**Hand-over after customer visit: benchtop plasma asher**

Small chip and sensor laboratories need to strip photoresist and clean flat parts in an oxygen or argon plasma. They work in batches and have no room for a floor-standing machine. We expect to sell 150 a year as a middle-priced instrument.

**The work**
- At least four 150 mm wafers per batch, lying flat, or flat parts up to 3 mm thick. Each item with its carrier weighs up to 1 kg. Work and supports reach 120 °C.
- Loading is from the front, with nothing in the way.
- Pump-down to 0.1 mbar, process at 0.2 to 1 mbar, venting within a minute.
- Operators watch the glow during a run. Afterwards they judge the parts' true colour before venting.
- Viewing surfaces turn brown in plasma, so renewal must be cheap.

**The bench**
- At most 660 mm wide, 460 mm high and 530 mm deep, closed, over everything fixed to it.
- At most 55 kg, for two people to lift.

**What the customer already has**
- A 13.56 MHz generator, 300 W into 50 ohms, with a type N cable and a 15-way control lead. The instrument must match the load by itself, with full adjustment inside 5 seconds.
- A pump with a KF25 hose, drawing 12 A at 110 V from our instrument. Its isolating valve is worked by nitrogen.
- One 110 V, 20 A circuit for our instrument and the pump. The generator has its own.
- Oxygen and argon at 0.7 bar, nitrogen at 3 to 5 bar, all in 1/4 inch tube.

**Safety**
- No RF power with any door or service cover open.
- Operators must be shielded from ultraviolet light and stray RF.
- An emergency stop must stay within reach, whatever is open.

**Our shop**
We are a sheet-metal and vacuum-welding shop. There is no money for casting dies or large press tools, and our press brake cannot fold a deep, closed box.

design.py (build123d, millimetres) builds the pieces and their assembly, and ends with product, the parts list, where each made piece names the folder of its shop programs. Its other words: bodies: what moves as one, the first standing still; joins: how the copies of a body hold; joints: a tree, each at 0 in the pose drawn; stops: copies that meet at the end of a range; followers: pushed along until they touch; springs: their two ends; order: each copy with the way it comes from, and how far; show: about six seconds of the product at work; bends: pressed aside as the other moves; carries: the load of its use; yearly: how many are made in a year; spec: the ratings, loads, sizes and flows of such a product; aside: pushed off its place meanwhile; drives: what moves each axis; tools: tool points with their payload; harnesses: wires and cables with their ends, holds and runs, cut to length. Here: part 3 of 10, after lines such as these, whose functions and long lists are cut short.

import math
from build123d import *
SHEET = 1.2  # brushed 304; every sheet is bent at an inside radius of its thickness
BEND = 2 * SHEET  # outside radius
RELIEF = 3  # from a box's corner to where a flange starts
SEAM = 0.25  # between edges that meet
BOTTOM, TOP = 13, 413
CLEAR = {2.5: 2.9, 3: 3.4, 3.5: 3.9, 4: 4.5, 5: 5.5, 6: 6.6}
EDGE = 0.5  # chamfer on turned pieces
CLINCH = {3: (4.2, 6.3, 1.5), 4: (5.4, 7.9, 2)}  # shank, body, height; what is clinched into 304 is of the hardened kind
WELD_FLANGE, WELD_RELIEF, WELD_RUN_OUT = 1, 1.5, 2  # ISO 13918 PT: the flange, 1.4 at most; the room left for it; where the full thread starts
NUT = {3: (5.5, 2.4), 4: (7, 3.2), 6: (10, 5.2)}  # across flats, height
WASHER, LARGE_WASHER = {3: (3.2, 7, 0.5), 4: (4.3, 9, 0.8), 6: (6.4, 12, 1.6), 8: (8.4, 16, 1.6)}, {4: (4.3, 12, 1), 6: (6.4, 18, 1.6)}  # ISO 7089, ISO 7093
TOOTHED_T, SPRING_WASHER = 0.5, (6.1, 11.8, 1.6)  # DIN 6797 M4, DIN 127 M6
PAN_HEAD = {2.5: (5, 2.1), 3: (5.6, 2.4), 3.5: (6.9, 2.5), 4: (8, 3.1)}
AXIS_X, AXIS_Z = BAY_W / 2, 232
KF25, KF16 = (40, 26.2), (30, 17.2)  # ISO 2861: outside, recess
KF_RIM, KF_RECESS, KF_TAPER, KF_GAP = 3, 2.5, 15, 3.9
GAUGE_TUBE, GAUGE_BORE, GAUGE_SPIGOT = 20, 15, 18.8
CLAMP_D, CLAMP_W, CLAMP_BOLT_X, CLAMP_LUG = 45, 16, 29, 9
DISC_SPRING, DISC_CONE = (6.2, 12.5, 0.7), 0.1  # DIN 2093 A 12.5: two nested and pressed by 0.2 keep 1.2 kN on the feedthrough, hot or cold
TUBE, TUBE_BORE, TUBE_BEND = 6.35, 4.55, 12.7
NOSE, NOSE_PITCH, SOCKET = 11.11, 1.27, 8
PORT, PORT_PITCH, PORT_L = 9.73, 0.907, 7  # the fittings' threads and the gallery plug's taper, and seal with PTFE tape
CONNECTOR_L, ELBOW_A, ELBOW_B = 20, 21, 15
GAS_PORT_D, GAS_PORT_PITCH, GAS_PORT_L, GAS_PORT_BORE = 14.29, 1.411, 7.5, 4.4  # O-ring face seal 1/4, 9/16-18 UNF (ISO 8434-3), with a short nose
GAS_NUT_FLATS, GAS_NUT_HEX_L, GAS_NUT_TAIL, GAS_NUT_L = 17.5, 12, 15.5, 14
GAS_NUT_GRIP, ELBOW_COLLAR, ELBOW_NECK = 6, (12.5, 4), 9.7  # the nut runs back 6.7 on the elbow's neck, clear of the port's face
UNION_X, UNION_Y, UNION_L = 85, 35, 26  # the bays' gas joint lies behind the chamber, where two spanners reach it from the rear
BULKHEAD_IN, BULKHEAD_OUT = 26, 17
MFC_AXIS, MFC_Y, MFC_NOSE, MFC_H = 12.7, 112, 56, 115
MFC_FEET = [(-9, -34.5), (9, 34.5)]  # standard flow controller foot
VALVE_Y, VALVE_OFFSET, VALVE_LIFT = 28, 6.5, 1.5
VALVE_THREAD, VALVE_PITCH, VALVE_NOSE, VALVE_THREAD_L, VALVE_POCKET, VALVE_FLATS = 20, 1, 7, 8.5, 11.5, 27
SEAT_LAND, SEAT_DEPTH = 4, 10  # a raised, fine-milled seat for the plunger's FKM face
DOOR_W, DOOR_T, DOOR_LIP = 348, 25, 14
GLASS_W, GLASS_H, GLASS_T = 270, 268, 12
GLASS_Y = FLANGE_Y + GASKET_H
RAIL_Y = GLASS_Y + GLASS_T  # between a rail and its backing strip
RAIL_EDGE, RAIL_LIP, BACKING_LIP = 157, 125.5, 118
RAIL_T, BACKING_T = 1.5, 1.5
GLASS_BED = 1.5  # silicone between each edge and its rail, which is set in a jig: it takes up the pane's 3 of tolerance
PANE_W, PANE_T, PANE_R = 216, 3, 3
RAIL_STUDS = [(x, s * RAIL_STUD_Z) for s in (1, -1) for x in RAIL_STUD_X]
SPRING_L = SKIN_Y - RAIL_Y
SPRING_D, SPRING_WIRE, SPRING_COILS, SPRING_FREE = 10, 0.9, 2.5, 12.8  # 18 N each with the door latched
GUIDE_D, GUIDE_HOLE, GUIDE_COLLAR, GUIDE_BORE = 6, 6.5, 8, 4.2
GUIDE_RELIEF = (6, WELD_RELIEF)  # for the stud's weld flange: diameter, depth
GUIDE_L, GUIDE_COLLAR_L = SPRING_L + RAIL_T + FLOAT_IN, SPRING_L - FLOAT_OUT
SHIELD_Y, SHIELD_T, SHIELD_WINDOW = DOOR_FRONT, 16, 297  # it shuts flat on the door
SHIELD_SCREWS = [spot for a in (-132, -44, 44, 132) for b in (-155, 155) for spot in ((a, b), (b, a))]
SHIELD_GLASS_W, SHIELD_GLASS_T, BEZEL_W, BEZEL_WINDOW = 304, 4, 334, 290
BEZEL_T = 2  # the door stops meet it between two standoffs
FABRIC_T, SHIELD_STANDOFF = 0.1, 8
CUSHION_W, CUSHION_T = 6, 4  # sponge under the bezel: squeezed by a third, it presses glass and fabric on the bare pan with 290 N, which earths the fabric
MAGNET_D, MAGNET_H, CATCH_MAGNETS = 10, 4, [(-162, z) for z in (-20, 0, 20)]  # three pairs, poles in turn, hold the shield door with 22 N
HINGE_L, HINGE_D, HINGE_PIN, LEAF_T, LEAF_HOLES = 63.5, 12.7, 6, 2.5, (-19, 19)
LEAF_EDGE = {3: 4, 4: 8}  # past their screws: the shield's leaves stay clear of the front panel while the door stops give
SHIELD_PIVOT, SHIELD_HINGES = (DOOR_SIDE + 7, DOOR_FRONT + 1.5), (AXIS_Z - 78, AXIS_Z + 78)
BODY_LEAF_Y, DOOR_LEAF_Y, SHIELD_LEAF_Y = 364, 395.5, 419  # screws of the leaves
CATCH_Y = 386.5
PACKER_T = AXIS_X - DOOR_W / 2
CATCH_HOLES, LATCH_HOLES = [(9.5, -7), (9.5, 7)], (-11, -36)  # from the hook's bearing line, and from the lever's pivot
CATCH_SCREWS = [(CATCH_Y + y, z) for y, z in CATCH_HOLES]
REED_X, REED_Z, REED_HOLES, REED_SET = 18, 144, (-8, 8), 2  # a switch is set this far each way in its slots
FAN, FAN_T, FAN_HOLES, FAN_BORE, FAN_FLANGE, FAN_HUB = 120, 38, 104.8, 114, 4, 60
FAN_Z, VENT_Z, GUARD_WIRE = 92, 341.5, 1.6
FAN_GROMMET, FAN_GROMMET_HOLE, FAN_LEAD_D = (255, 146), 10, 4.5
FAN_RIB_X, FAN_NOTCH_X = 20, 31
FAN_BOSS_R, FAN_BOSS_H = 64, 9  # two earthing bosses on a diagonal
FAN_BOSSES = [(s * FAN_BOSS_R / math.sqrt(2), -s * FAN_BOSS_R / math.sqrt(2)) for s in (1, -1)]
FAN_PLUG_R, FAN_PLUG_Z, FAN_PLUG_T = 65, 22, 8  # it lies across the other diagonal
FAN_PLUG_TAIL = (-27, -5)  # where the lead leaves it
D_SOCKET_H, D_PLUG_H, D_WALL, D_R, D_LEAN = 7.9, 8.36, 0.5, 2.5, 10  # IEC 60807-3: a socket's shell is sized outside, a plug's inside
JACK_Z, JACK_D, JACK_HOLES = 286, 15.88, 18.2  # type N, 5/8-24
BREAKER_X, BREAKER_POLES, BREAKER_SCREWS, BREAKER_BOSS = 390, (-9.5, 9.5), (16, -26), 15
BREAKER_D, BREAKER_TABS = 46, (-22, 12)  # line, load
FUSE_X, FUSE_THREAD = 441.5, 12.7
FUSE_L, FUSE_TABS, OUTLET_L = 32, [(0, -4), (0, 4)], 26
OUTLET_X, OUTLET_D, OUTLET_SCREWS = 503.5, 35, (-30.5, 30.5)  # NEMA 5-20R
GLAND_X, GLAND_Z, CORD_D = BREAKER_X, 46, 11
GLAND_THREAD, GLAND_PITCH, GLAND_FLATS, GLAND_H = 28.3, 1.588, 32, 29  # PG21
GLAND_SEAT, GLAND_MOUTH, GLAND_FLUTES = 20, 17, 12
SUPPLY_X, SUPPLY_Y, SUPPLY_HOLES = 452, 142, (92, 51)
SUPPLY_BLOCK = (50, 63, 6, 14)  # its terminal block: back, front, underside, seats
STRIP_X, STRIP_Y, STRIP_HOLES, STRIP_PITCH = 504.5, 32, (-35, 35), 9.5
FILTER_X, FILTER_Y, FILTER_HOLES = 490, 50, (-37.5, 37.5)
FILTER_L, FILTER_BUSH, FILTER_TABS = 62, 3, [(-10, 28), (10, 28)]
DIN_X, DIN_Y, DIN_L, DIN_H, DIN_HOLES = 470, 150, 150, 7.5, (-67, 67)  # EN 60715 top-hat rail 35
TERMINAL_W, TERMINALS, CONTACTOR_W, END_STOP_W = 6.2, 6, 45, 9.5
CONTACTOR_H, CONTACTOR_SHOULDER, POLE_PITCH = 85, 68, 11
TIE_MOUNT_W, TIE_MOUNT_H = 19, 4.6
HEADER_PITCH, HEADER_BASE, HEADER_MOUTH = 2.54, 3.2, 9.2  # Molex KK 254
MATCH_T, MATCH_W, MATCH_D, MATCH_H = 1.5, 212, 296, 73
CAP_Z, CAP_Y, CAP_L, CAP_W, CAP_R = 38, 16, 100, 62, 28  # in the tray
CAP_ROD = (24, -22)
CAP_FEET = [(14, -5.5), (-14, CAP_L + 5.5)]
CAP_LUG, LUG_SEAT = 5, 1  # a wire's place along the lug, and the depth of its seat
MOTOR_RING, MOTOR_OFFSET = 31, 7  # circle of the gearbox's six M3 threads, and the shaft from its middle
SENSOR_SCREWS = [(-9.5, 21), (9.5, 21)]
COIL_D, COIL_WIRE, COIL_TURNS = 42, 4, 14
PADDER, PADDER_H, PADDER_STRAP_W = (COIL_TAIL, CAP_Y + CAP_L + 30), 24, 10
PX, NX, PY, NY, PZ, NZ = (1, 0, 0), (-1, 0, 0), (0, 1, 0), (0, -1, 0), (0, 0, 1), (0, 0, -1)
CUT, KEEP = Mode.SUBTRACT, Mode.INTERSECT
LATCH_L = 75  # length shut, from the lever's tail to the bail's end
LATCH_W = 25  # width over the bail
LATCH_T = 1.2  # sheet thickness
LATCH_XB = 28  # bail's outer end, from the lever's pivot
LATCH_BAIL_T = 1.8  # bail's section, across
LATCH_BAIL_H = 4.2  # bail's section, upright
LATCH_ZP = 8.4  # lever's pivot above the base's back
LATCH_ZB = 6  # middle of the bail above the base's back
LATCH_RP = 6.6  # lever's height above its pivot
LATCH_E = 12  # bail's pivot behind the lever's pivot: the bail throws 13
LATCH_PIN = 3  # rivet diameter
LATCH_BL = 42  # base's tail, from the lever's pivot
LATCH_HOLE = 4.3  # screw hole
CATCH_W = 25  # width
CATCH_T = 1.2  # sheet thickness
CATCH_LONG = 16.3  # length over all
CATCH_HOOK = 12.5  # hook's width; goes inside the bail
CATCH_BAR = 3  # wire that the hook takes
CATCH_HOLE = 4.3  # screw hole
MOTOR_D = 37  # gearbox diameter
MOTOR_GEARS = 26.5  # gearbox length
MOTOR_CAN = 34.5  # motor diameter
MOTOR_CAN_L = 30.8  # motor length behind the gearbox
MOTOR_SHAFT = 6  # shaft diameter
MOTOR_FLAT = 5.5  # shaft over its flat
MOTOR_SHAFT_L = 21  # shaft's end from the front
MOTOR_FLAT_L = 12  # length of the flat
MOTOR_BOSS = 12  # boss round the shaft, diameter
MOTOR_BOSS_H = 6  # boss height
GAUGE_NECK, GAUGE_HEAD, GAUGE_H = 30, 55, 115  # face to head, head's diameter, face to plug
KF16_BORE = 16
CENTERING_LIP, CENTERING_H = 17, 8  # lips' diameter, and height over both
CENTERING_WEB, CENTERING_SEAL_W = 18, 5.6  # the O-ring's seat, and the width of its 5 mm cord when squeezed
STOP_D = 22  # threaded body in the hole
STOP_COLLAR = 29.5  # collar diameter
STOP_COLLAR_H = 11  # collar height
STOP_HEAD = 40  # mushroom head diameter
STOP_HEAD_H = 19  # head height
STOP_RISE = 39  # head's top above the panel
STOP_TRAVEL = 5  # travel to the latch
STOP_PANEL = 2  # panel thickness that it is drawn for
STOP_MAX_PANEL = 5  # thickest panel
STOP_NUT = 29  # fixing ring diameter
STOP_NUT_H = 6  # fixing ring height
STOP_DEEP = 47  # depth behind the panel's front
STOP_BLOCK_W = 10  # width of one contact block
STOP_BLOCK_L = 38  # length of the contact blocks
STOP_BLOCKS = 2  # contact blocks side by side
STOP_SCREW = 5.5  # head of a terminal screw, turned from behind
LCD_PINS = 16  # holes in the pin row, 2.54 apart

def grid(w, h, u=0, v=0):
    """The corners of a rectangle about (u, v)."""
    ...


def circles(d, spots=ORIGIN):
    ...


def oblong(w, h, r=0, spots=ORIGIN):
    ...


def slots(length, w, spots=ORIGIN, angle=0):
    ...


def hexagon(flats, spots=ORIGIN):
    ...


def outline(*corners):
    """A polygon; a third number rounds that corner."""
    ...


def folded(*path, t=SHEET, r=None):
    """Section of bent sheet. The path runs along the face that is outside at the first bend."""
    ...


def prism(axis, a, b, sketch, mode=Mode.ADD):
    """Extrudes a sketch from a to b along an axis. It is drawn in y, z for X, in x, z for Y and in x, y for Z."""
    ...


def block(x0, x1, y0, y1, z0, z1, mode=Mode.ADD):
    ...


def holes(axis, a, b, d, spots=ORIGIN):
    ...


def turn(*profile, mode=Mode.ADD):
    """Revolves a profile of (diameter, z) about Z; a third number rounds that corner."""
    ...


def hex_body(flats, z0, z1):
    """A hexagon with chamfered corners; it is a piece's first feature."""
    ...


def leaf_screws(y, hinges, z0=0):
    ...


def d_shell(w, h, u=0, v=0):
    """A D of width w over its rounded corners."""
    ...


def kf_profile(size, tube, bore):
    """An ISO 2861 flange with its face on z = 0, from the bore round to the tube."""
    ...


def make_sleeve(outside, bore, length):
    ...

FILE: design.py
def make_glass_rail():
    edge, lip = GLASS_H / 2 + GLASS_BED, GLASS_Y - RAIL_T
    with BuildPart() as rail:
        prism("X", -GLASS_W / 2, GLASS_W / 2, folded((RAIL_Y, RAIL_EDGE), (RAIL_Y, edge), (lip, edge), (lip, RAIL_LIP), t=RAIL_T))
        holes("Y", RAIL_Y - RAIL_T, RAIL_Y, GUIDE_HOLE, RAIL_STUDS[:3])
    return rail.part


def make_backing_strip():
    with BuildPart() as strip:
        block(-GLASS_W / 2, GLASS_W / 2, RAIL_Y, RAIL_Y + BACKING_T, BACKING_LIP, RAIL_EDGE)
        holes("Y", RAIL_Y, RAIL_Y + BACKING_T, SPRING_D + 1, RAIL_STUDS[:3])  # seats of the springs
    return strip.part


def make_pane(w, h, t):
    with BuildPart() as pane:
        prism("Z", 0, t, oblong(w, h, PANE_R))
    return pane.part


def make_door_glass():  # 11 MPa under vacuum
    return make_pane(GLASS_W, GLASS_H, GLASS_T)


def make_liner_pane():
    return make_pane(PANE_W, PANE_W, PANE_T)


def make_shield_glass():
    return make_pane(SHIELD_GLASS_W, SHIELD_GLASS_W, SHIELD_GLASS_T)


def make_shield_fabric():
    return make_pane(SHIELD_GLASS_W, SHIELD_GLASS_W, FABRIC_T)


def make_shield_cushion():  # drawn free
    with BuildPart() as cushion:
        prism("Z", 0, CUSHION_T, oblong(SHIELD_GLASS_W, SHIELD_GLASS_W) - oblong(SHIELD_GLASS_W - 2 * CUSHION_W, SHIELD_GLASS_W - 2 * CUSHION_W))
    return cushion.part


def make_glass_spring():
    return make_sleeve(SPRING_D, SPRING_D - 2 * SPRING_WIRE, SPRING_L)


def make_guide_bush():
    """The nut clamps it and the washer on the stud; the rail slides on its shank, clear of the thread."""
    relief, deep = GUIDE_RELIEF
    with BuildPart() as bush:
        turn((GUIDE_BORE, 0), (GUIDE_COLLAR, 0), (GUIDE_COLLAR, GUIDE_COLLAR_L), (GUIDE_D, GUIDE_COLLAR_L), (GUIDE_D, GUIDE_L - EDGE / 2), (GUIDE_D - EDGE, GUIDE_L), (GUIDE_BORE, GUIDE_L))
        holes("Z", 0, deep, relief)
    return bush.part


def make_shield_pan():
    half = DOOR_W / 2
    section = [(-half, SHIELD_Y + SHIELD_T), (-half, SHIELD_Y), (half, SHIELD_Y), (half, SHIELD_Y + SHIELD_T)]
    with BuildPart() as pan:
        prism("Z", BEND - half, half - BEND, folded(*section))
        prism("X", RELIEF - half, half - RELIEF, folded(*[(y, z) for z, y in section]))
        for s in (-1, 1):  # the sides close the corners
            block(s * half, s * (half - SHEET), SHIELD_Y + RELIEF, SHIELD_Y + SHIELD_T, -half, half)
            block(SHEET + SEAM - half, half - SHEET - SEAM, SHIELD_Y + RELIEF, SHIELD_Y + SHIELD_T, s * half, s * (half - SHEET))
        prism("Y", SHIELD_Y, SHIELD_Y + SHEET, oblong(SHIELD_WINDOW, SHIELD_WINDOW, 1), CUT)
        holes("Y", SHIELD_Y, SHIELD_Y + SHEET, CLINCH[3][0], SHIELD_SCREWS)
        holes("X", half - SHEET, half, CLINCH[3][0], leaf_screws(SHIELD_LEAF_Y, SHIELD_HINGES, AXIS_Z))
    return pan.part


def make_shield_bezel():
    with BuildPart() as bezel:
        prism("Z", 0, BEZEL_T, oblong(BEZEL_W, BEZEL_W, 2) - oblong(BEZEL_WINDOW, BEZEL_WINDOW, 6))
        holes("Z", 0, BEZEL_T, CLEAR[3], SHIELD_SCREWS)
    return bezel.part


def make_catch_packer():
    with BuildPart() as packer:
        prism("X", 0, PACKER_T, oblong(18, 28, 2, [(CATCH_Y + 8, 0)]))
        holes("X", 0, PACKER_T, CLEAR[4], CATCH_SCREWS)
    return packer.part

# ---- Standard parts
def make_pan_screw(d, length):  # ISO 7045
    head, high = PAN_HEAD[d]
    with BuildPart() as screw:
        turn((0, -length), (0.78 * d, -length), (d, 0.12 * d - length), (d, 0), (head, 0), (head, high, 0.6 * high), (0, high))
        for axis in "XY":
            prism(axis, -0.11 * d, 0.11 * d, outline((-0.55 * d, high), (0.55 * d, high), (0.15 * d, 0.4 * high), (-0.15 * d, 0.4 * high)), CUT)
    return screw.part


def make_panel_screw():  # hexagon washer head; its teeth earth the panel
    with BuildPart() as screw:
        hex_body(6.35, 0.4, 3.8)
        turn((0, -8), (3.1, -8), (4, -7.5), (4, 0), (8.6, 0), (8.6, 0.8), (0, 0.8))
        holes("Z", 3.4, 3.8, 4.8)
    return screw.part


def make_rod(d, length):
    with BuildPart() as rod:
        turn((0, -length), (0.78 * d, -length), (d, 0.12 * d - length), (d, 0), (0, 0))
    return rod.part


def make_set_screw(d, length):  # ISO 4026, DIN 906
    with BuildPart() as screw:
        add(make_rod(d, length))
        prism("Z", -d / 2, 0, hexagon(d / 2), CUT)
    return screw.part


def make_nut(d, flats=None, high=None):
    with BuildPart() as nut:
        hex_body(flats or NUT[d][0], 0, high or NUT[d][1])
        holes("Z", 0, high or NUT[d][1], d)
    return nut.part


def make_lock_nut():  # ISO 10511 M4
    with BuildPart() as nut:
        hex_body(7, 0, 3.2)
        turn((0, 3.2), (6.6, 3.2), (6.6, 5, 0.5), (0, 5))
        holes("Z", 0, 5, 4)
    return nut.part


def make_dome_nut():  # DIN 1587 M4
    with BuildPart() as nut:
        hex_body(7, 0, 3.2)
        turn((0, 3.2), (6.6, 3.2), (6.6, 8, 3.1), (0, 8))
        holes("Z", 0, 5.5, 4)
    return nut.part


def make_washer(d, series=WASHER):
    bore, outside, thick = series[d]
    return make_sleeve(outside, bore, thick)


def make_toothed_washer():  # DIN 6797 A 4.3
    with BuildPart() as washer:
        with BuildSketch():
            Circle(3.2)
            with PolarLocations(3.6, 8):
                Rectangle(1.8, 1.4)
            Circle(4.3 / 2, mode=CUT)
        extrude(amount=TOOTHED_T)
    return washer.part


def make_spring_washer():  # pressed flat
    bore, outside, thick = SPRING_WASHER
    with BuildPart() as washer:
        add(make_sleeve(outside, bore, thick))
        with Locations(Location((outside / 2, 0, thick / 2), (30, 0, 0))):  # the slanting split
            Box(outside, 0.4, 4 * thick, mode=CUT)
    return washer.part


def make_disc_spring():  # as fitted
    bore, outside, thick = DISC_SPRING
    with BuildPart() as disc:
        turn((bore, DISC_CONE), (outside, 0), (outside, thick), (bore, DISC_CONE + thick))
    return disc.part


def make_clinch_nut(d):
    shank, body, high = CLINCH[d]
    with BuildPart() as nut:
        turn((d, -0.9), (shank, -0.9), (shank, 0), (body, 0), (body, high), (d, high))
    return nut.part


def make_stud(d, length, flange=0):
    """A clinch stud, or with a flange an ISO 13918 weld stud."""
    with BuildPart() as stud:
        turn((0, 0), (d, 0), (d, length - 0.12 * d), (0.78 * d, length), (0, length))
        if flange:
            prism("Z", 0, WELD_FLANGE, circles(flange))
    return stud.part


def make_rivet(grip):
    with BuildPart() as rivet:
        turn((0, -grip - 1.2), (3.5, -grip - 1.2, 1.1), (3.5, -grip), (2, -grip), (2, 0), (3.5, 0), (3.5, 1.2, 1.1), (0, 1.2))
    return rivet.part


def make_magnet(d=MAGNET_D, high=MAGNET_H):
    with BuildPart() as magnet:
        prism("Z", 0, high, circles(d))
    return magnet.part


def make_e_clip(groove, outside, thick):  # DIN 6799
    with BuildPart() as clip:
        prism("Z", 0, thick, circles(outside) - circles(groove) - oblong(outside, 0.84 * groove, 0, [(outside / 2, 0)]))
    return clip.part


def make_o_ring(bore, cord):
    with BuildPart() as ring:
        Torus((bore + cord) / 2, cord / 2)
    return ring.part


def make_foot():
    with BuildPart() as foot:
        turn((4.3, 0), (25, 0), (21, -BOTTOM, 2), (10, -BOTTOM), (10, -4), (4.3, -4))
    return foot.part


def make_grommet(hole, bore, sheet):
    with BuildPart() as grommet:
        turn((bore, -2.5), (hole, -2.5), (hole + 0.4 * (hole - bore), 0), (hole, 0), (hole, sheet), (hole + 5, sheet), (hole + 5, sheet + 2.5, 1.5), (bore, sheet + 2.5))
    return grommet.part


def make_strain_relief():
    hole, head = FAN_GROMMET_HOLE, FAN_GROMMET_HOLE + 2.5
    with BuildPart() as bush:
        turn((FAN_LEAD_D, -4.5), (hole - 1, -4.5), (hole + 0.8, 0), (hole, 0), (hole, SHEET), (head, SHEET), (head, SHEET + 4.5, 0.8), (FAN_LEAD_D + 1.5, SHEET + 4.5), (FAN_LEAD_D, SHEET))
    return bush.part


def make_tie_mount():
    with BuildPart() as mount:
        prism("Z", 0, 1.8, oblong(TIE_MOUNT_W, TIE_MOUNT_W, 1.5))
        prism("Z", 1.8, TIE_MOUNT_H, oblong(9, 9, 1))
        prism("Z", 1.8, 3.4, oblong(4, 10) + oblong(10, 4), CUT)
    return mount.part


def make_display_header():
    pins = [((k - (LCD_PINS - 1) / 2) * HEADER_PITCH, 0) for k in range(LCD_PINS)]
    with BuildPart() as header:
        prism("Z", 0, HEADER_BASE, oblong(LCD_PINS * HEADER_PITCH, 5.8))
        prism("Z", -3.4, HEADER_MOUTH, oblong(0.64, 0.64, 0, pins))
    return header.part


# ---- Bought units
def make_hinge_half(pin, face, screws, d):
    """Half a lift-off hinge about its axis: the lower one has the pin. Its leaf lies on x = face, with two screws at y = screws."""
    way, level = math.copysign(1, screws), (-HINGE_L / 2, 0) if pin else (0, HINGE_L / 2)
    root, tip = way * (7 if pin else 5.5), screws + way * LEAF_EDGE[d]
    with BuildPart() as half:
        prism("Z", *level, circles(HINGE_D))
        block(face, face + LEAF_T, root, tip, -HINGE_L / 2, HINGE_L / 2)
        prism("Z", *level, outline((face, root + way * 0.5), (face, way * 2), (-2, 0), (-2, way * 5), (face + LEAF_T, root + way * 0.5)))
        holes("X", face, face + LEAF_T, CLEAR[d], [(screws, z) for z in LEAF_HOLES])
        if pin:
            turn((0, 0), (HINGE_PIN - 0.1, 0), (HINGE_PIN - 0.1, 19), (HINGE_PIN - 2, 20), (0, 20))
        else:
            holes("Z", 0, 22, HINGE_PIN)
    return half.part


def make_fan_frame():
    with BuildPart() as frame:
        for z in (0, FAN_T - FAN_FLANGE):
            prism("Z", z, z + FAN_FLANGE, oblong(FAN, FAN, 5))
        prism("Z", 0, FAN_FLANGE, oblong(6, 5, 1, [(FAN_NOTCH_X, FAN / 2)]), CUT)
        prism("Z", 0, FAN_T, circles(FAN - 1))
        prism("Z", 0, FAN_T, oblong(4, FAN / 2, 0, [(s * FAN_RIB_X, s * FAN / 4) for s in (-1, 1)]))  # ribs
        prism("Z", 0, FAN_BOSS_H, slots(2 * FAN_BOSS_R + 8, 8, angle=-45))
        prism("Z", 0, FAN_T, oblong(2 * FAN_PLUG_T, 12, 1, [(FAN_PLUG_R - FAN_PLUG_T / 2, 6)]).rotate(Axis.Z, 45))  # terminal block
        holes("Z", 0, FAN_T, FAN_BORE)
        prism("Z", 0, 5, circles(FAN_HUB) + oblong(5, FAN_BORE + 2) + oblong(FAN_BORE + 2, 5))
        prism("Z", 0, 24, circles(8))
        holes("Z", 0, FAN_T, 4.3, grid(FAN_HOLES, FAN_HOLES))
        holes("Z", 0, FAN_BOSS_H, 4, FAN_BOSSES)
    return frame.part


def make_fan_rotor():
    low, high, tip = 5.5, FAN_T - 1.5, FAN_BORE / 2 - 1.5
    with BuildPart() as blade:
        for r, lean in ((FAN_HUB / 2 - 8, 50), (tip + 2, 28)):
            c, s = math.cos(math.radians(lean)), math.sin(math.radians(lean))
            half = 0.45 * (high - low) / s
            with BuildSketch(Plane((r, 0, (low + high) / 2), (0, c, s), PX)):
                with BuildLine():
                    ThreePointArc((-half, 0), (0, half * 0.14 + 1.5), (half, 0))
                    ThreePointArc((half, 0), (0, half * 0.14), (-half, 0))
                make_face()
        loft()
        prism("Z", low, high, circles(2 * tip), KEEP)
    with BuildPart() as rotor:
        turn((8.1, low), (FAN_HUB, low), (FAN_HUB, high, 2.5), (0, high), (0, 24), (8.1, 24))
        with PolarLocations(0, 5):
            add(blade.part)
    return rotor.part


def make_fan_plug():
    """It is pushed on the terminal block along +y."""
    end, level = FAN_PLUG_TAIL
    with BuildPart() as plug:
        prism("X", -FAN_PLUG_T / 2, FAN_PLUG_T / 2, outline((0, -9), (0, 9), (end + 10, 9, 2), (end, level + 4, 1), (end, -9, 1)))
        fillet(plug.faces().sort_by(Axis.X)[-1].edges(), 0.8)
    return plug.part


def make_fan_guard():
    corner, wire = FAN_HOLES / 2 * math.sqrt(2), GUARD_WIRE
    with BuildPart() as spoke:
        for s in (-1, 1):
            prism("Z", 0, wire, outline((corner - 2, s * 2.2), (corner - 2, s * (2.2 + wire)), (8, s * (8 + wire)), (8, s * 8)))
        prism("Z", 0, wire, circles(8.5, [(corner, 0)]))
        holes("Z", 0, wire, CLEAR[4], [(corner, 0)])
    with BuildPart() as guard:
        turn((0, 0.8), (27, 0.8), (27, 3, 0.7), (23, 3, 0.7), (23, 2), (0, 2))
        with PolarLocations(0, 4, 45):
            add(spoke.part)
        revolve(Plane.XZ * circles(wire, [(20 + 6.2 * k, 1.3 * wire) for k in range(7)]), Axis.Z)
    return guard.part


def d_contacts(ways, female):
    """From contact 1 on. Seen from outside with the long row up, a plug counts from the left and a socket from the right."""
    step = -2.77 if female else 2.77
    return [((k - (n - 1) / 2) * step, v) for n, v in ((ways // 2 + 1, 1.42), (ways // 2, -1.42)) for k in range(n)]


def d_inside(shell, female):
    return (shell - 2 * D_WALL, D_SOCKET_H - 2 * D_WALL) if female else (shell, D_PLUG_H)


def make_d_shell(size, female):
    _, posts, shell, _ = size
    w, h = d_inside(shell, female)
    with BuildPart() as body:
        prism("Z", -1, 0, oblong(posts + 6, 12.5, 1))
        prism("Z", -4, 0, circles(5.4, [(-posts / 2, 0), (posts / 2, 0)]))
        prism("Z", -5, 6, d_shell(w + 2 * D_WALL, h + 2 * D_WALL))
        prism("Z", -5, 6, d_shell(w, h), CUT)
        holes("Z", -4, 0, 3, [(-posts / 2, 0), (posts / 2, 0)])
    return body.part


def make_d_insert(size, female):
    _, _, shell, ways = size
    with BuildPart() as insert:
        prism("Z", -7, 6 if female else 0.5, d_shell(*d_inside(shell, female)))
        if female:
            holes("Z", 0.5, 6, 1.1, d_contacts(ways, female))
    return insert.part


def make_generator_pin():
    with BuildPart() as pin:
        turn((0, 0), (1, 0), (1, 5, 0.4), (0, 5))
    return pin.part


def make_jack_post():
    with BuildPart() as post:
        hex_body(4.8, 0, 4.8)
        prism("Z", -5, 0, circles(3))
        holes("Z", 1, 4.8, 2.8)
    return post.part


def make_n_jack():  # type N female, 5/8-24
    with BuildPart() as jack:
        turn((0, -14), (11, -14), (11, 0), (JACK_D, 0), (JACK_D, 4), (14, 4), (14, 6), (JACK_D, 6), (JACK_D, 17), (13.8, 17), (13.8, 18.6),
             (8.6, 18.6), (8.1, 9.5), (3, 9.5), (3, 14.7), (1.7, 14.7), (1.7, 10), (0, 10))
        prism("Z", -3, 0, oblong(25.4, 25.4, 3))
        holes("Z", -3, 0, 3, grid(JACK_HOLES, JACK_HOLES))
    return jack.part


def nose(z, way=1):
    """Profile of a compression end whose mouth is at z, from the thread round to the bore."""
    return [(NOSE, z - way * 0.7), (NOSE - 1.4, z), (8.2, z), (TUBE + 0.05, z - way * 2.5), (TUBE + 0.05, z - way * SOCKET), (4.8, z - way * SOCKET)]


def make_bulkhead_union():
    with BuildPart() as union:
        hex_body(15.9, 0, 5)
        turn(*nose(BULKHEAD_OUT), *nose(-BULKHEAD_IN, -1)[::-1], (NOSE, 5), (9.4, 5), (9.4, 6.5), (NOSE, 7))
        holes("Z", 0, 5, 4.8)
    return union.part


def make_connector(length):
    flats = length - 12
    with BuildPart() as connector:
        hex_body(12.7, 0, flats)
        turn(*nose(length), (4.8, -PORT_L), (PORT, -PORT_L), (PORT, 0), (NOSE, 0))
        holes("Z", 0, flats, 4.8)
    return connector.part


def make_straight_union():
    with BuildPart() as union:
        hex_body(12.7, -4, 4)
        turn(*nose(UNION_L / 2), *nose(-UNION_L / 2, -1)[::-1])
        holes("Z", -4, 4, 4.8)
    return union.part


def make_elbow():
    """The compression end points to +z, the flat face to -x."""
    with BuildPart() as elbow:
        prism("Y", -6.3, 6.3, oblong(12.6, 12.6, 2))
        turn(*nose(ELBOW_B), (4.8, 0), (NOSE, 0))
        prism("X", -ELBOW_A, 0, circles(ELBOW_NECK))
        prism("X", -ELBOW_A, ELBOW_COLLAR[1] - ELBOW_A, circles(ELBOW_COLLAR[0]))
        holes("Z", -2.6, 7, 4.8)
        holes("X", -ELBOW_A, 0, 4.5)
    return elbow.part


def make_swivel_nut():
    """z = 0 is its mouth; its shoulder draws the elbow's collar on to the port."""
    with BuildPart() as nut:
        hex_body(GAS_NUT_FLATS, 0, GAS_NUT_HEX_L)
        prism("Z", GAS_NUT_HEX_L, GAS_NUT_L, circles(GAS_NUT_TAIL))
        holes("Z", 0, GAS_NUT_GRIP + ELBOW_COLLAR[1], GAS_PORT_D)
        holes("Z", 0, GAS_NUT_L, ELBOW_NECK + 0.3)
    return nut.part


def make_tube_nut():
    """With its ferrules; z = 0 is the fitting's mouth."""
    with BuildPart() as nut:
        hex_body(14.3, -7, 4)
        turn((0, 4), (13, 4), (11, 5.7), (0, 5.7))
        holes("Z", -7, 0, NOSE)
        holes("Z", 0, 5.7, TUBE)
    return nut.part


def make_blanking_plug():
    with BuildPart() as plug:
        turn((0, 1.6), (16.5, 1.6, 1.2), (16.5, 0), (11.4, 0), (11.4, -SHEET), (12.2, -SHEET - 0.4), (10.8, -5), (10, -5), (10, 0.8), (0, 0.8))
    return plug.part


def make_flow_controller_block():
    """Gas runs along z; the base lies below, toward -y."""
    with BuildPart() as body:
        block(-14, 14, -MFC_AXIS, MFC_AXIS, -40, 40)
        prism("Z", -46, 46, hexagon(17.5))
        turn(*nose(MFC_NOSE), *nose(-MFC_NOSE, -1)[::-1])
        holes("Z", -46, 46, 4.8)
        holes("Y", -MFC_AXIS, 6 - MFC_AXIS, 4, [(-u, v) for u, v in MFC_FEET])
    return body.part


def make_flow_controller_case():
    with BuildPart() as case:
        prism("X", -13.5, 13.5, outline((MFC_AXIS, -39), (MFC_AXIS, 39), (MFC_H - MFC_AXIS - 6, 39, 4), (MFC_H - MFC_AXIS - 6, -39, 4)))
        block(-6, 6, MFC_H - MFC_AXIS - 6, MFC_H - MFC_AXIS, -35, -4)  # 9-way D plug
    return case.part


def make_valve_body():
    with BuildPart() as body:
        hex_body(VALVE_FLATS, 0, 6)
        turn((0, -VALVE_NOSE), (VALVE_THREAD, -VALVE_NOSE), (VALVE_THREAD, 6), (25, 6), (25, 38, 2), (10, 38), (10, 43), (0, 43))
        holes("Z", -SEAT_DEPTH, 26 - SEAT_DEPTH + VALVE_LIFT, 8.1)
    return body.part


def make_valve_plunger():
    with BuildPart() as plunger:
        turn((0, 0), (6, 0), (8, 1), (8, 26), (0, 26))
    return plunger.part


def make_breaker_case():
    poles = [(x, 0) for x in BREAKER_POLES]
    with BuildPart() as case:
        prism("Z", 0, 8, circles(BREAKER_BOSS, poles))
        fillet(case.edges().group_by(Axis.Z)[-1], 4.5)
        block(-19, 19, -30.5, 20.5, -BREAKER_D, 0)
        prism("Z", -9, 8, oblong(4.4, 12.6, 0, poles), CUT)
        prism("Z", 3, 8, oblong(4.4, 2 * BREAKER_BOSS, 0, poles), CUT)  # two cheeks guard each toggle
        holes("X", -14, 14, 3.1, [(0, -5)])
        holes("Z", -6, 0, 3.5, [(x, z) for x in BREAKER_POLES for z in BREAKER_SCREWS])
        prism("Z", -BREAKER_D - 8, -BREAKER_D, oblong(6.3, 0.8, 0, [(x, z) for x in BREAKER_POLES for z in BREAKER_TABS]))
    return case.part


def make_breaker_handle():
    """Both toggles on their common trip bar, about its axis."""
    with BuildPart() as handle:
        prism("X", -13.9, 13.9, circles(3))
        for x in BREAKER_POLES:
            prism("X", x - 2, x + 2, circles(7) + oblong(3, 13, 1, [(0, 6.5)]))
    return handle.part


def make_fuse_holder():
    with BuildPart() as holder:
        turn((0, -FUSE_L), (11, -FUSE_L), (11, -12), (FUSE_THREAD, -12), (FUSE_THREAD, 0), (16.5, 0), (16.5, 2), (14.5, 2.5), (14.5, 10), (10, 10), (10, 3), (7, 3), (7, -24), (0, -24))
        prism("Z", -FUSE_L - 8, -FUSE_L, oblong(6.3, 0.8, 0, FUSE_TABS))
    return holder.part


def make_fuse_cap():  # with its fuse
    with BuildPart() as cap:
        turn((0, -22), (6.4, -22), (6.4, 4), (10, 4), (10, 10), (13.5, 10), (13.5, 19, 1), (0, 19))
        holes("Z", 12, 19, 1.2, [(7 * math.cos(k * math.pi / 8), 7 * math.sin(k * math.pi / 8)) for k in range(16)])
    return cap.part


def make_outlet():  # NEMA 5-20R, earth uppermost
    with BuildPart() as outlet:
        turn((0, -OUTLET_L), (38, -OUTLET_L), (38, 0), (OUTLET_D, 0), (OUTLET_D, 4, 0.8), (0, 4))
        prism("Z", -2.5, 0, oblong(14, 72, 3))
        holes("Z", -3, 0, 3.5, [(0, z) for z in OUTLET_SCREWS])
        prism("Z", -12, 4, oblong(2.2, 7.2, 0, [(-6.35, -3)]) + oblong(2.2, 8.8, 0, [(6.35, -3)]) + oblong(5, 2.2, 0, [(9, -3)]), CUT)
        prism("Z", -16, 4, outline((-2.7, 11.4), (2.7, 11.4), (2.7, 6, 2.5), (-2.7, 6, 2.5)), CUT)
        for s in (-1, 1):  # ramps lead the blades to their slots
            prism("Y", -7.4, 1.4, outline((s * 5.25, 4), (s * 14, 4), (s * 5.25, 2.6)), CUT)
    return outlet.part


def make_gland_body():
    with BuildPart() as body:
        hex_body(GLAND_FLATS, 0, 6.5)
        turn((0, -9), (GLAND_THREAD - 1.4, -9), (GLAND_THREAD, -8.3), (GLAND_THREAD, 18), (0, 18))
        holes("Z", -9, 18, CORD_D + 3)
        holes("Z", 7, 18, GLAND_SEAT)
    return body.part


def make_gland_seal():  # as tightened on the cord: it puckers in the nut's mouth
    with BuildPart() as seal:
        turn((CORD_D, 7), (GLAND_SEAT, 7), (GLAND_SEAT, 22), (GLAND_MOUTH, GLAND_H - 3), (GLAND_MOUTH - 2, GLAND_H - 0.5), (CORD_D, GLAND_H - 0.5))
        with Locations((0, 0, GLAND_H)), PolarLocations(GLAND_MOUTH / 2, GLAND_FLUTES):
            Box(4, 0.8, 5, mode=CUT)
    return seal.part


def make_gland_dome_nut():
    with BuildPart() as nut:
        hex_body(GLAND_FLATS, 7.5, 22)
        turn((0, 22), (GLAND_FLATS - 1, 22), (GLAND_FLATS - 1, GLAND_H, 5), (0, GLAND_H))
        turn((0, 7), (GLAND_THREAD, 7), (GLAND_THREAD, 18.5), (GLAND_SEAT, 22), (GLAND_MOUTH, GLAND_H - 3), (GLAND_MOUTH + 1, GLAND_H), (0, GLAND_H), mode=CUT)
    return nut.part


def make_toggle_body():
    with BuildPart() as body:
        block(-6.6, 6.6, -4, 4, -9.7, 0)
        prism("Z", -14, -9.7, oblong(0.8, 2, 0, [(x, 0) for x in (-4.7, 0, 4.7)]))
        turn((0, 0), (6, 0), (6, 8.6), (5.2, 9), (4.4, 9), (4.4, 4.5), (0, 4.5))
    return body.part


def make_toggle_lever():
    with BuildPart() as lever:
        Sphere(2.15)
        turn((0, 0), (2, 0), (3, 12.5, 1.2), (0, 12.5))
    return lever.part


def make_clamp_half():
    """One jaw of the KF16 clamp; the hinge is toward -x, the swing bolt toward +x."""
    half, bore, root = CLAMP_W / 2, 22, KF16[0] + 2
    flank = lambda d: KF_GAP / 2 + KF_RIM + (KF16[0] - d) / 2 * math.tan(math.radians(KF_TAPER))
    with BuildPart() as jaw:
        prism("Z", -half, half, circles(CLAMP_D) & oblong(CLAMP_D, CLAMP_D, 0, [(0, CLAMP_D / 2 + 1)]))
        block(root / 2, CLAMP_BOLT_X + 6, 1, CLAMP_LUG, -half, half)
        prism("Z", 0, half, circles(10, [(-CLAMP_BOLT_X, 0)]) + outline((-CLAMP_BOLT_X, 1), (-root / 2, 1), (-root / 2, CLAMP_LUG), (-CLAMP_BOLT_X, 4.5)))
        turn((0, -half), (bore, -half), (bore, -flank(bore)), (root, -flank(root)), (root, flank(root)), (bore, flank(bore)), (bore, half), (0, half), mode=CUT)
        prism("Y", 0, CLAMP_LUG, slots(21.2, 5.2, [(CLAMP_BOLT_X + 8, 0)]), CUT)
    return jaw.part


def make_clamp_bolt():
    with BuildPart() as bolt:
        turn((0, -CLAMP_LUG - 4), (10, -CLAMP_LUG - 4), (10, -CLAMP_LUG), (5, -CLAMP_LUG), (5, CLAMP_LUG), (11, CLAMP_LUG), (9, CLAMP_LUG + 8), (5, CLAMP_LUG + 8), (5, CLAMP_LUG + 12), (0, CLAMP_LUG + 12))
        for s in (-1, 1):  # wings
            prism("X", -1.2, 1.2, outline((s * 3.5, CLAMP_LUG + 2), (s * 12, CLAMP_LUG + 8, 2), (s * 12, CLAMP_LUG + 16, 3), (s * 3.5, CLAMP_LUG + 12)))
    return bolt.part


def make_power_supply():
    with BuildPart() as supply:
        prism("Z", 0, 30, oblong(129, 97, 1))
        block(SUPPLY_BLOCK[0], 65, -36, 36, SUPPLY_BLOCK[2], 30, CUT)
        prism("Z", 29, 30, slots(70, 3, [(x, 0) for x in range(-54, 43, 8)], 90), CUT)
        holes("Z", 0, 6, 3, grid(*SUPPLY_HOLES))
    return supply.part


def make_supply_terminals():  # seven poles
    back, front, low, seat = SUPPLY_BLOCK
    with BuildPart() as strip:
        block(back, front, -3.5 * STRIP_PITCH, 3.5 * STRIP_PITCH, low, seat)
        prism("Z", low, seat + 10, oblong(front - back, 1.2, 0, [((back + front) / 2, STRIP_PITCH * (k - 3.5)) for k in range(8)]))
    return strip.part


def make_barrier_strip():
    with BuildPart() as strip:
        prism("Z", 0, 7, oblong(80, 22, 1.5))
        prism("Z", 7, 14, oblong(1.5, 22, 0, [(STRIP_PITCH * (k - 3), 0) for k in range(7)]))
        prism("Z", 7, 10, circles(6.5, [(STRIP_PITCH * (k - 2.5), y) for k in range(6) for y in (-5.5, 5.5)]))
        holes("Z", 0, 7, CLEAR[3], [(x, 0) for x in STRIP_HOLES])
    return strip.part


def make_line_filter():
    with BuildPart() as case:
        prism("Z", 0, 1, slots(85, 30))
        prism("Z", 0, 40, oblong(FILTER_L - 2 * FILTER_BUSH, 54, 4))
        holes("Z", 0, 1, CLEAR[4], [(x, 0) for x in FILTER_HOLES])
    return case.part


def make_filter_terminals():
    """Two tabs in their insulating plate."""
    with BuildPart() as plate:
        prism("X", FILTER_L / 2 - FILTER_BUSH, FILTER_L / 2, slots(36, 14, [(0, FILTER_TABS[0][1])]))
        prism("X", FILTER_L / 2, FILTER_L / 2 + 8, oblong(6.3, 0.8, 0, FILTER_TABS))
    return plate.part


def make_din_rail():
    half = [(13.5, 0), (13.5, DIN_H - 1), (17.5, DIN_H - 1), (17.5, DIN_H), (12.5, DIN_H), (12.5, 1)]
    with BuildPart() as rail:
        prism("X", -DIN_L / 2, DIN_L / 2, outline(*half, *[(-y, z) for y, z in half[::-1]]))
        holes("Z", 0, 1, CLEAR[4], [(x, 0) for x in DIN_HOLES])
    return rail.part


def rail_foot(w):
    """The lips that take the flanges of an EN 60715 rail 35."""
    prism("X", -w, w, oblong(32, 5.5, 0, [(0, -2.75)]) + oblong(35.1, 1.05, 0, [(0, -1.05 / 2)]), CUT)


def make_end_stop():
    with BuildPart() as stop:
        prism("X", -END_STOP_W / 2, END_STOP_W / 2, outline((-22, -5.5), (22, -5.5), (22, 14), (9, 28), (-9, 28), (-22, 14)))
        rail_foot(END_STOP_W)
        holes("Z", 16, 28, 6)  # down to its clamping screw
    return stop.part


def make_rail_device(w, h, shoulder, front, depth, coil=()):
    """A contactor or terminal; z = 0 is the rail's face."""
    with BuildPart() as case:
        prism("Z", -5.5, shoulder, oblong(w, h))
        prism("Z", shoulder, depth, oblong(w, front))
        rail_foot(w)
        poles = max(1, int(w // POLE_PITCH))
        prism("Z", shoulder / 2 - 4, shoulder / 2 + 4, oblong(min(w - 2, 7), 16, 0, [(POLE_PITCH * (k - (poles - 1) / 2), s * h / 2) for k in range(poles) for s in (-1, 1)]), CUT)
        if coil:
            prism("Y", -h / 2, 8 - h / 2, oblong(5, 5, 0, coil), CUT)
    return case.part


def make_reed_case():
    with BuildPart() as case:
        prism("Z", 0, 3, oblong(19, 28.6, 1))
        block(-9.5, -1, -13.3, 13.3, 3, 6.4)
        for w, deep in ((CLEAR[3], 3), (5, WELD_RELIEF)):
            prism("Z", 0, deep, slots(w + 2 * REED_SET, w, [(4, v) for v in REED_HOLES], 90), CUT)
    return case.part


def vane_stack(vane, count, thick, gap):
    for k in range(count):
        middle = CAP_L / 2 + (2 * k + 1 - count) * (thick + gap)
        prism("Z", middle - thick / 2, middle + thick / 2, vane)


def make_capacitor_stator(vanes, thick, gap):
    """Air variable capacitor about its shaft, from the rear plate on z = 0; its feet are toward -y."""
    floor, rods = MATCH_T - CAP_Z, [(s * CAP_ROD[0], CAP_ROD[1]) for s in (-1, 1)]
    vane = outline((-29, -1), (29, -1), (29, -29, 4), (-29, -29, 4)) - circles(15)
    with BuildPart() as stator:
        for z in (0, CAP_L - 5):
            prism("Z", z, z + 5, outline((-CAP_W / 2, floor), (CAP_W / 2, floor), (CAP_W / 2, -8), (10, 14, 5), (-10, 14, 5), (-CAP_W / 2, -8)))
        prism("Z", 0, CAP_L, circles(5, rods))
        vane_stack(vane, vanes + 1, thick, gap)
        for z, way in ((0, -1), (CAP_L, 1)):
            block(-20, 20, floor, floor + 2, z, z + way * 8.8)
            prism("Z", z, z + way * 9, oblong(5, 4, 0, [(x, y - COIL_WIRE / 2 + LUG_SEAT - 2) for x, y in rods]))  # solder lugs
            holes("X", -CAP_W / 2, CAP_W / 2, COIL_WIRE, [(CAP_ROD[1], z + way * CAP_LUG)])
        holes("Y", floor, floor + 2, CLEAR[4], CAP_FEET)
        holes("Z", 0, CAP_L, 6.06)
        turn((0, -CAP_Y - 11), (6, -CAP_Y - 11), (6, -CAP_Y), (12, -CAP_Y), (12, 0), (0, 0))  # the rotor's wiper and terminal
    return stator.part


def make_capacitor_rotor(vanes, thick, gap):
    vane = circles(2 * CAP_R) & oblong(CAP_R, 2 * CAP_R + 2, 0, [(CAP_R / 2 + 1, 0)])
    with BuildPart() as rotor:
        turn((0, 0.5), (6, 0.5), (6, 5.1), (10, 5.1), (10, CAP_L - 5.1), (6, CAP_L - 5.1), (6, CAP_L + 21), (0, CAP_L + 21))
        vane_stack(vane, vanes, thick, gap)
        block(-3, 3, 2.5, 3, CAP_L + 11, CAP_L + 21, CUT)
    return rotor.part


def make_fixed_capacitor():
    with BuildPart() as capacitor:
        turn((0, 0), (12, 0), (12, 3), (26, 3, 3), (26, PADDER_H - 3, 3), (12, PADDER_H - 3), (12, PADDER_H), (0, PADDER_H))
        holes("Z", 0, 11.5, 4)
        holes("Z", PADDER_H - 7, PADDER_H, 4)
    return capacitor.part


def make_light_barrier():
    """About the axis of the flag that it reads."""
    with BuildPart() as case:
        prism("Z", 0, 3, slots(26, 7, [(0, SENSOR_SCREWS[0][1])]))
        block(-5, 5, 11, 25, 0, 13)
        block(-5, 5, 11, 18, 4, 9, CUT)
        holes("Z", 0, 3, 3.2, SENSOR_SCREWS)
    return case.part


def make_toggle_latch_base():
    lever = LATCH_W - 2 * max(LATCH_BAIL_T, LATCH_BAIL_H / 1.4) - 2  # width over the lever
    wide = lever - 2 * LATCH_T - 0.3
    ear = LATCH_RP - LATCH_T - 0.3
    with BuildPart() as base:
        with Locations(((ear - LATCH_BL) / 2, 0, LATCH_T / 2)):
            Box(LATCH_BL + ear, wide, LATCH_T)
        fillet(base.edges().filter_by(Axis.Z).group_by(Axis.X)[0], wide / 3)
        with BuildSketch(Plane.XZ):  # two ears, bent up, carry the pivot
            with Locations((0, LATCH_ZP)):
                Circle(ear)
            with Locations((0, LATCH_ZP / 2)):
                Rectangle(2 * ear, LATCH_ZP)
        extrude(amount=wide / 2, both=True)
        with Locations((0, 0, LATCH_T + 50)):
            Box(3 * ear, wide - 2 * LATCH_T, 100, mode=CUT)
        with Locations(*[(x, 0, LATCH_T) for x in LATCH_HOLES]):
            Hole(LATCH_HOLE / 2)
        with Locations(Location((0, 0, LATCH_ZP), (90, 0, 0))):
            Cylinder(LATCH_PIN / 2, lever + 1.4)  # the rivet
        for side in (-1, 1):
            with Locations(Location((0, side * (lever / 2 + 0.4), LATCH_ZP), (90, 0, 0))):
                Cylinder(LATCH_PIN * 0.8, 0.6)
    return base.part

def make_toggle_latch_lever():
    wire = max(LATCH_BAIL_T, LATCH_BAIL_H / 1.4)
    wide = LATCH_W - 2 * wire - 2
    top = LATCH_ZP + LATCH_RP
    tail = LATCH_XB - LATCH_L
    with BuildPart() as lever:
        with BuildSketch(Plane.XZ):  # the flanges, deep at the pivots
            with Locations((0, LATCH_ZP)):
                Circle(LATCH_RP)
            with Locations((-LATCH_E, LATCH_ZB)):
                Circle(wire / 2 + LATCH_T)
            with Locations((0.72 * tail, top - LATCH_T)):
                Circle(LATCH_T)
            make_hull()
        extrude(amount=wide / 2, both=True)
        with Locations((tail / 2, 0, top - LATCH_T - 50)):
            Box(4 * LATCH_L, wide - 2 * LATCH_T, 100, mode=CUT)
        with Locations((50, 0, top)):
            Box(100, wide - 2 * LATCH_T, 4 * LATCH_T, mode=CUT)
        with BuildSketch(Plane.XZ):  # the finger tab, bent up a little
            Polygon((0.7 * tail, top - LATCH_T), (0.85 * tail, top - LATCH_T), (tail, top + LATCH_T), (tail, top + 2 * LATCH_T), (0.85 * tail, top), (0.7 * tail, top), align=None)
        extrude(amount=wide / 2, both=True)
        fillet(lever.edges().filter_by(Axis.Z).group_by(Axis.X)[0], wide / 7)
        with Locations(Location((0, 0, LATCH_ZP), (90, 0, 0))):
            Cylinder(LATCH_PIN / 2 + 0.05, 2 * wide, mode=CUT)
        with Locations(Location((-LATCH_E, 0, LATCH_ZB), (90, 0, 0))):
            Cylinder(wire / 2 + 0.05, 2 * wide, mode=CUT)
    return lever.part


def make_toggle_latch_bail():
    wire = max(LATCH_BAIL_T, LATCH_BAIL_H / 1.4)
    y = (LATCH_W - LATCH_BAIL_T) / 2
    back = -LATCH_E - wire / 2
    with BuildPart() as bail:
        with BuildLine():
            path = FilletPolyline((back, -y, LATCH_ZB), (LATCH_XB - LATCH_BAIL_T / 2, -y, LATCH_ZB), (LATCH_XB - LATCH_BAIL_T / 2, y, LATCH_ZB), (back, y, LATCH_ZB), radius=1.3 * wire)
        with BuildSketch(Plane((back, -y, LATCH_ZB), x_dir=(0, 1, 0), z_dir=(1, 0, 0))):
            Rectangle(LATCH_BAIL_T, LATCH_BAIL_H)
        sweep(path=path)
        for side in (-1, 1):  # the ends turn in, through the lever's flanges
            with Locations(Location((-LATCH_E, side * (LATCH_W / 2 - wire - 1 - LATCH_T + y) / 2, LATCH_ZB), (90, 0, 0))):
                Cylinder(wire / 2, y - (LATCH_W / 2 - wire - 1 - LATCH_T))
    return bail.part


def make_catch_plate():
    rear = CATCH_LONG - CATCH_T
    top = LATCH_ZB + 0.75 * CATCH_BAR  # where the hook starts to curl over the bail
    with BuildPart() as plate:
        with Locations(((rear + 0.2) / 2, 0, CATCH_T / 2)):
            Box(rear - 0.2, CATCH_W, CATCH_T)
        fillet(plate.edges().filter_by(Axis.Z), 1.5 * CATCH_T)
        with BuildSketch(Plane.XZ):  # the hook, bent up from the plate
            with Locations((-CATCH_T / 2, top / 2 + CATCH_T / 2)):
                Rectangle(CATCH_T, top - CATCH_T)
            with Locations((0, CATCH_T)):
                Circle(CATCH_T)
            with Locations((CATCH_BAR, top)):
                Circle(CATCH_BAR + CATCH_T)
                Circle(CATCH_BAR, mode=CUT)
            with Locations((CATCH_BAR + 50, top)):
                Rectangle(100, 6 * CATCH_BAR, mode=CUT)
            with Locations((CATCH_BAR / 2, top - 1.5 * CATCH_BAR)):
                Rectangle(CATCH_BAR, 3 * CATCH_BAR, mode=CUT)
            with Locations((CATCH_T, CATCH_T / 2)):
                Rectangle(2 * CATCH_T, CATCH_T)
        extrude(amount=CATCH_HOOK / 2, both=True)
        with Locations(*[(x, y, CATCH_T) for x, y in CATCH_HOLES]):
            Hole(CATCH_HOLE / 2)
    return plate.part


def make_gear_motor():
    end = -MOTOR_GEARS - MOTOR_CAN_L
    top = Align.CENTER, Align.CENTER, Align.MAX
    with BuildPart() as motor:
        with Locations((0, -MOTOR_OFFSET, 0)):
            Cylinder(MOTOR_D / 2, 3, align=top)  # front plate
            Cylinder(MOTOR_D / 2 - 0.3, MOTOR_GEARS, align=top)
            with Locations((0, 0, 1 - MOTOR_GEARS)):
                Cylinder(MOTOR_D / 2, 1, align=top)
            with Locations((0, 0, -MOTOR_GEARS)):
                Cylinder(MOTOR_CAN / 2, MOTOR_CAN_L, align=top)
            with PolarLocations(MOTOR_RING / 2, 6, 30):
                Cylinder(1.5, 6, mode=CUT)
        fillet(motor.edges().filter_by(GeomType.CIRCLE).group_by(Axis.Z)[0], 2)
        Cylinder(MOTOR_BOSS / 2, MOTOR_BOSS_H, align=(Align.CENTER, Align.CENTER, Align.MIN))
        Cylinder(MOTOR_SHAFT / 2 + 0.03, 2 * MOTOR_BOSS_H, mode=CUT)
        with Locations((0, -MOTOR_OFFSET, end)):
            Cylinder(5, 2.5, align=top)  # rear bearing
        with Locations((-11, -MOTOR_OFFSET, end), (11, -MOTOR_OFFSET, end)):
            Box(0.5, 3, 6, align=top)  # terminals
    return motor.part


def make_gear_motor_shaft():
    with BuildPart() as shaft:
        with Locations((0, 0, -MOTOR_BOSS_H + 0.1)):
            Cylinder(MOTOR_SHAFT / 2, MOTOR_SHAFT_L + MOTOR_BOSS_H - 0.1, align=(Align.CENTER, Align.CENTER, Align.MIN))
        chamfer(shaft.edges().group_by(Axis.Z)[-1], 0.5)
        with Locations((0, MOTOR_FLAT - MOTOR_SHAFT / 2, MOTOR_SHAFT_L - MOTOR_FLAT_L)):
            Box(MOTOR_SHAFT, MOTOR_SHAFT, MOTOR_FLAT_L, align=(Align.CENTER, Align.MIN, Align.MIN), mode=CUT)
    return shaft.part


def make_gauge_port():
    with BuildPart() as port:
        turn(*kf_profile(KF16, GAUGE_TUBE, KF16_BORE), (GAUGE_TUBE, GAUGE_NECK), (0, GAUGE_NECK), (0, GAUGE_NECK - 2), (KF16_BORE, GAUGE_NECK - 2))
    return port.part


def make_gauge_head():
    with BuildPart() as head:
        prism("Z", GAUGE_NECK, GAUGE_H - 6, circles(GAUGE_HEAD))
        prism("Z", GAUGE_H - 6, GAUGE_H, oblong(31, 12.5) - oblong(25, 8))  # plug
    return head.part


def make_centering_ring():
    with BuildPart() as ring:
        Cylinder(CENTERING_LIP / 2, CENTERING_H)
        Cylinder(CENTERING_WEB / 2, KF_GAP)
        Cylinder(KF16_BORE / 2, CENTERING_H, mode=CUT)
    return ring.part


def make_centering_ring_seal():  # as squeezed between the flanges
    with BuildPart() as seal:
        revolve(Plane.XZ * oblong(CENTERING_SEAL_W, KF_GAP, 0.4 * KF_GAP, [((CENTERING_WEB + CENTERING_SEAL_W) / 2, 0)]), Axis.Z)
    return seal.part


def make_emergency_stop_body():
    with BuildPart() as body:
        Cylinder(STOP_COLLAR / 2, STOP_COLLAR_H, align=(Align.CENTER, Align.CENTER, Align.MIN))
        fillet(body.edges().group_by(Axis.Z)[-1], 1.2)
        Cylinder(STOP_D / 2, STOP_MAX_PANEL + STOP_NUT_H + 2, rotation=(180, 0, 0), align=(Align.CENTER, Align.CENTER, Align.MIN))
        with Locations((0, 0, STOP_COLLAR_H)):
            Cylinder(0.41 * STOP_D + 0.15, 2 * STOP_TRAVEL + 2, mode=CUT)  # the head's stem slides here
    return body.part


def make_emergency_stop_head():
    with BuildPart() as head:
        with Locations((0, 0, STOP_RISE - STOP_HEAD_H / 2)):
            Cylinder(STOP_HEAD / 2, STOP_HEAD_H)
        fillet(head.edges().group_by(Axis.Z)[-1], 0.5 * STOP_HEAD_H)
        fillet(head.edges().group_by(Axis.Z)[0], 1.5)
        with Locations((0, 0, STOP_COLLAR_H - 0.8)):
            Cylinder(0.41 * STOP_D, STOP_RISE - STOP_COLLAR_H - 2, align=(Align.CENTER, Align.CENTER, Align.MIN))
        with BuildSketch(Plane.XY.offset(STOP_RISE)):  # arrows that show the way to turn
            for a in (0, 120, 240):
                SlotArc(CenterArc((0, 0), 0.19 * STOP_HEAD, a, 60), 0.035 * STOP_HEAD)
                with Locations(Location((0.19 * STOP_HEAD * math.cos(math.radians(a)), 0.19 * STOP_HEAD * math.sin(math.radians(a)), 0), (0, 0, a + 30))):
                    RegularPolygon(0.07 * STOP_HEAD, 3)
        extrude(amount=-0.7, mode=CUT)
    return head.part


def make_emergency_stop_nut():
    with BuildPart() as nut:
        with Locations((0, 0, -STOP_PANEL - STOP_NUT_H / 2)):
            Cylinder(STOP_NUT / 2, STOP_NUT_H)
            with PolarLocations(STOP_NUT / 2, 12):
                Cylinder(0.05 * STOP_NUT, STOP_NUT_H, mode=CUT)
            Cylinder(STOP_D / 2, STOP_NUT_H, mode=CUT)
    return nut.part


def make_emergency_stop_contacts():
    top = -STOP_MAX_PANEL - STOP_NUT_H - 2
    with BuildPart() as contacts:
        with Locations((0, 0, top - 3)):
            Box(STOP_COLLAR, STOP_COLLAR, 6)  # coupling on the body's end
        fillet(contacts.edges().filter_by(Axis.Z), 2)
        with Locations((0, 0, (top - 6 - STOP_DEEP) / 2)):
            with GridLocations(STOP_BLOCK_W, 0, STOP_BLOCKS, 1):
                Box(STOP_BLOCK_W - 0.3, STOP_BLOCK_L, STOP_DEEP + top - 6)
        with GridLocations(STOP_BLOCK_W, STOP_BLOCK_L, STOP_BLOCKS, 2):
            with Locations((0, 0, 8 - STOP_DEEP)):
                Box(4.5, 12, 4.5, mode=CUT)  # the wire goes in at the block's end
        with GridLocations(STOP_BLOCK_W, STOP_BLOCK_L - 10, STOP_BLOCKS, 2):
            with Locations((0, 0, -STOP_DEEP)):
                Cylinder(STOP_SCREW / 2 + 0.5, 6, mode=CUT)
            with Locations((0, 0, 2.2 - STOP_DEEP)):
                Cylinder(STOP_SCREW / 2, 2.4)  # terminal screw, sunk
            with Locations((0, 0, 1 - STOP_DEEP)):
                Box(STOP_SCREW, 1, 1.6, mode=CUT)
    return contacts.part
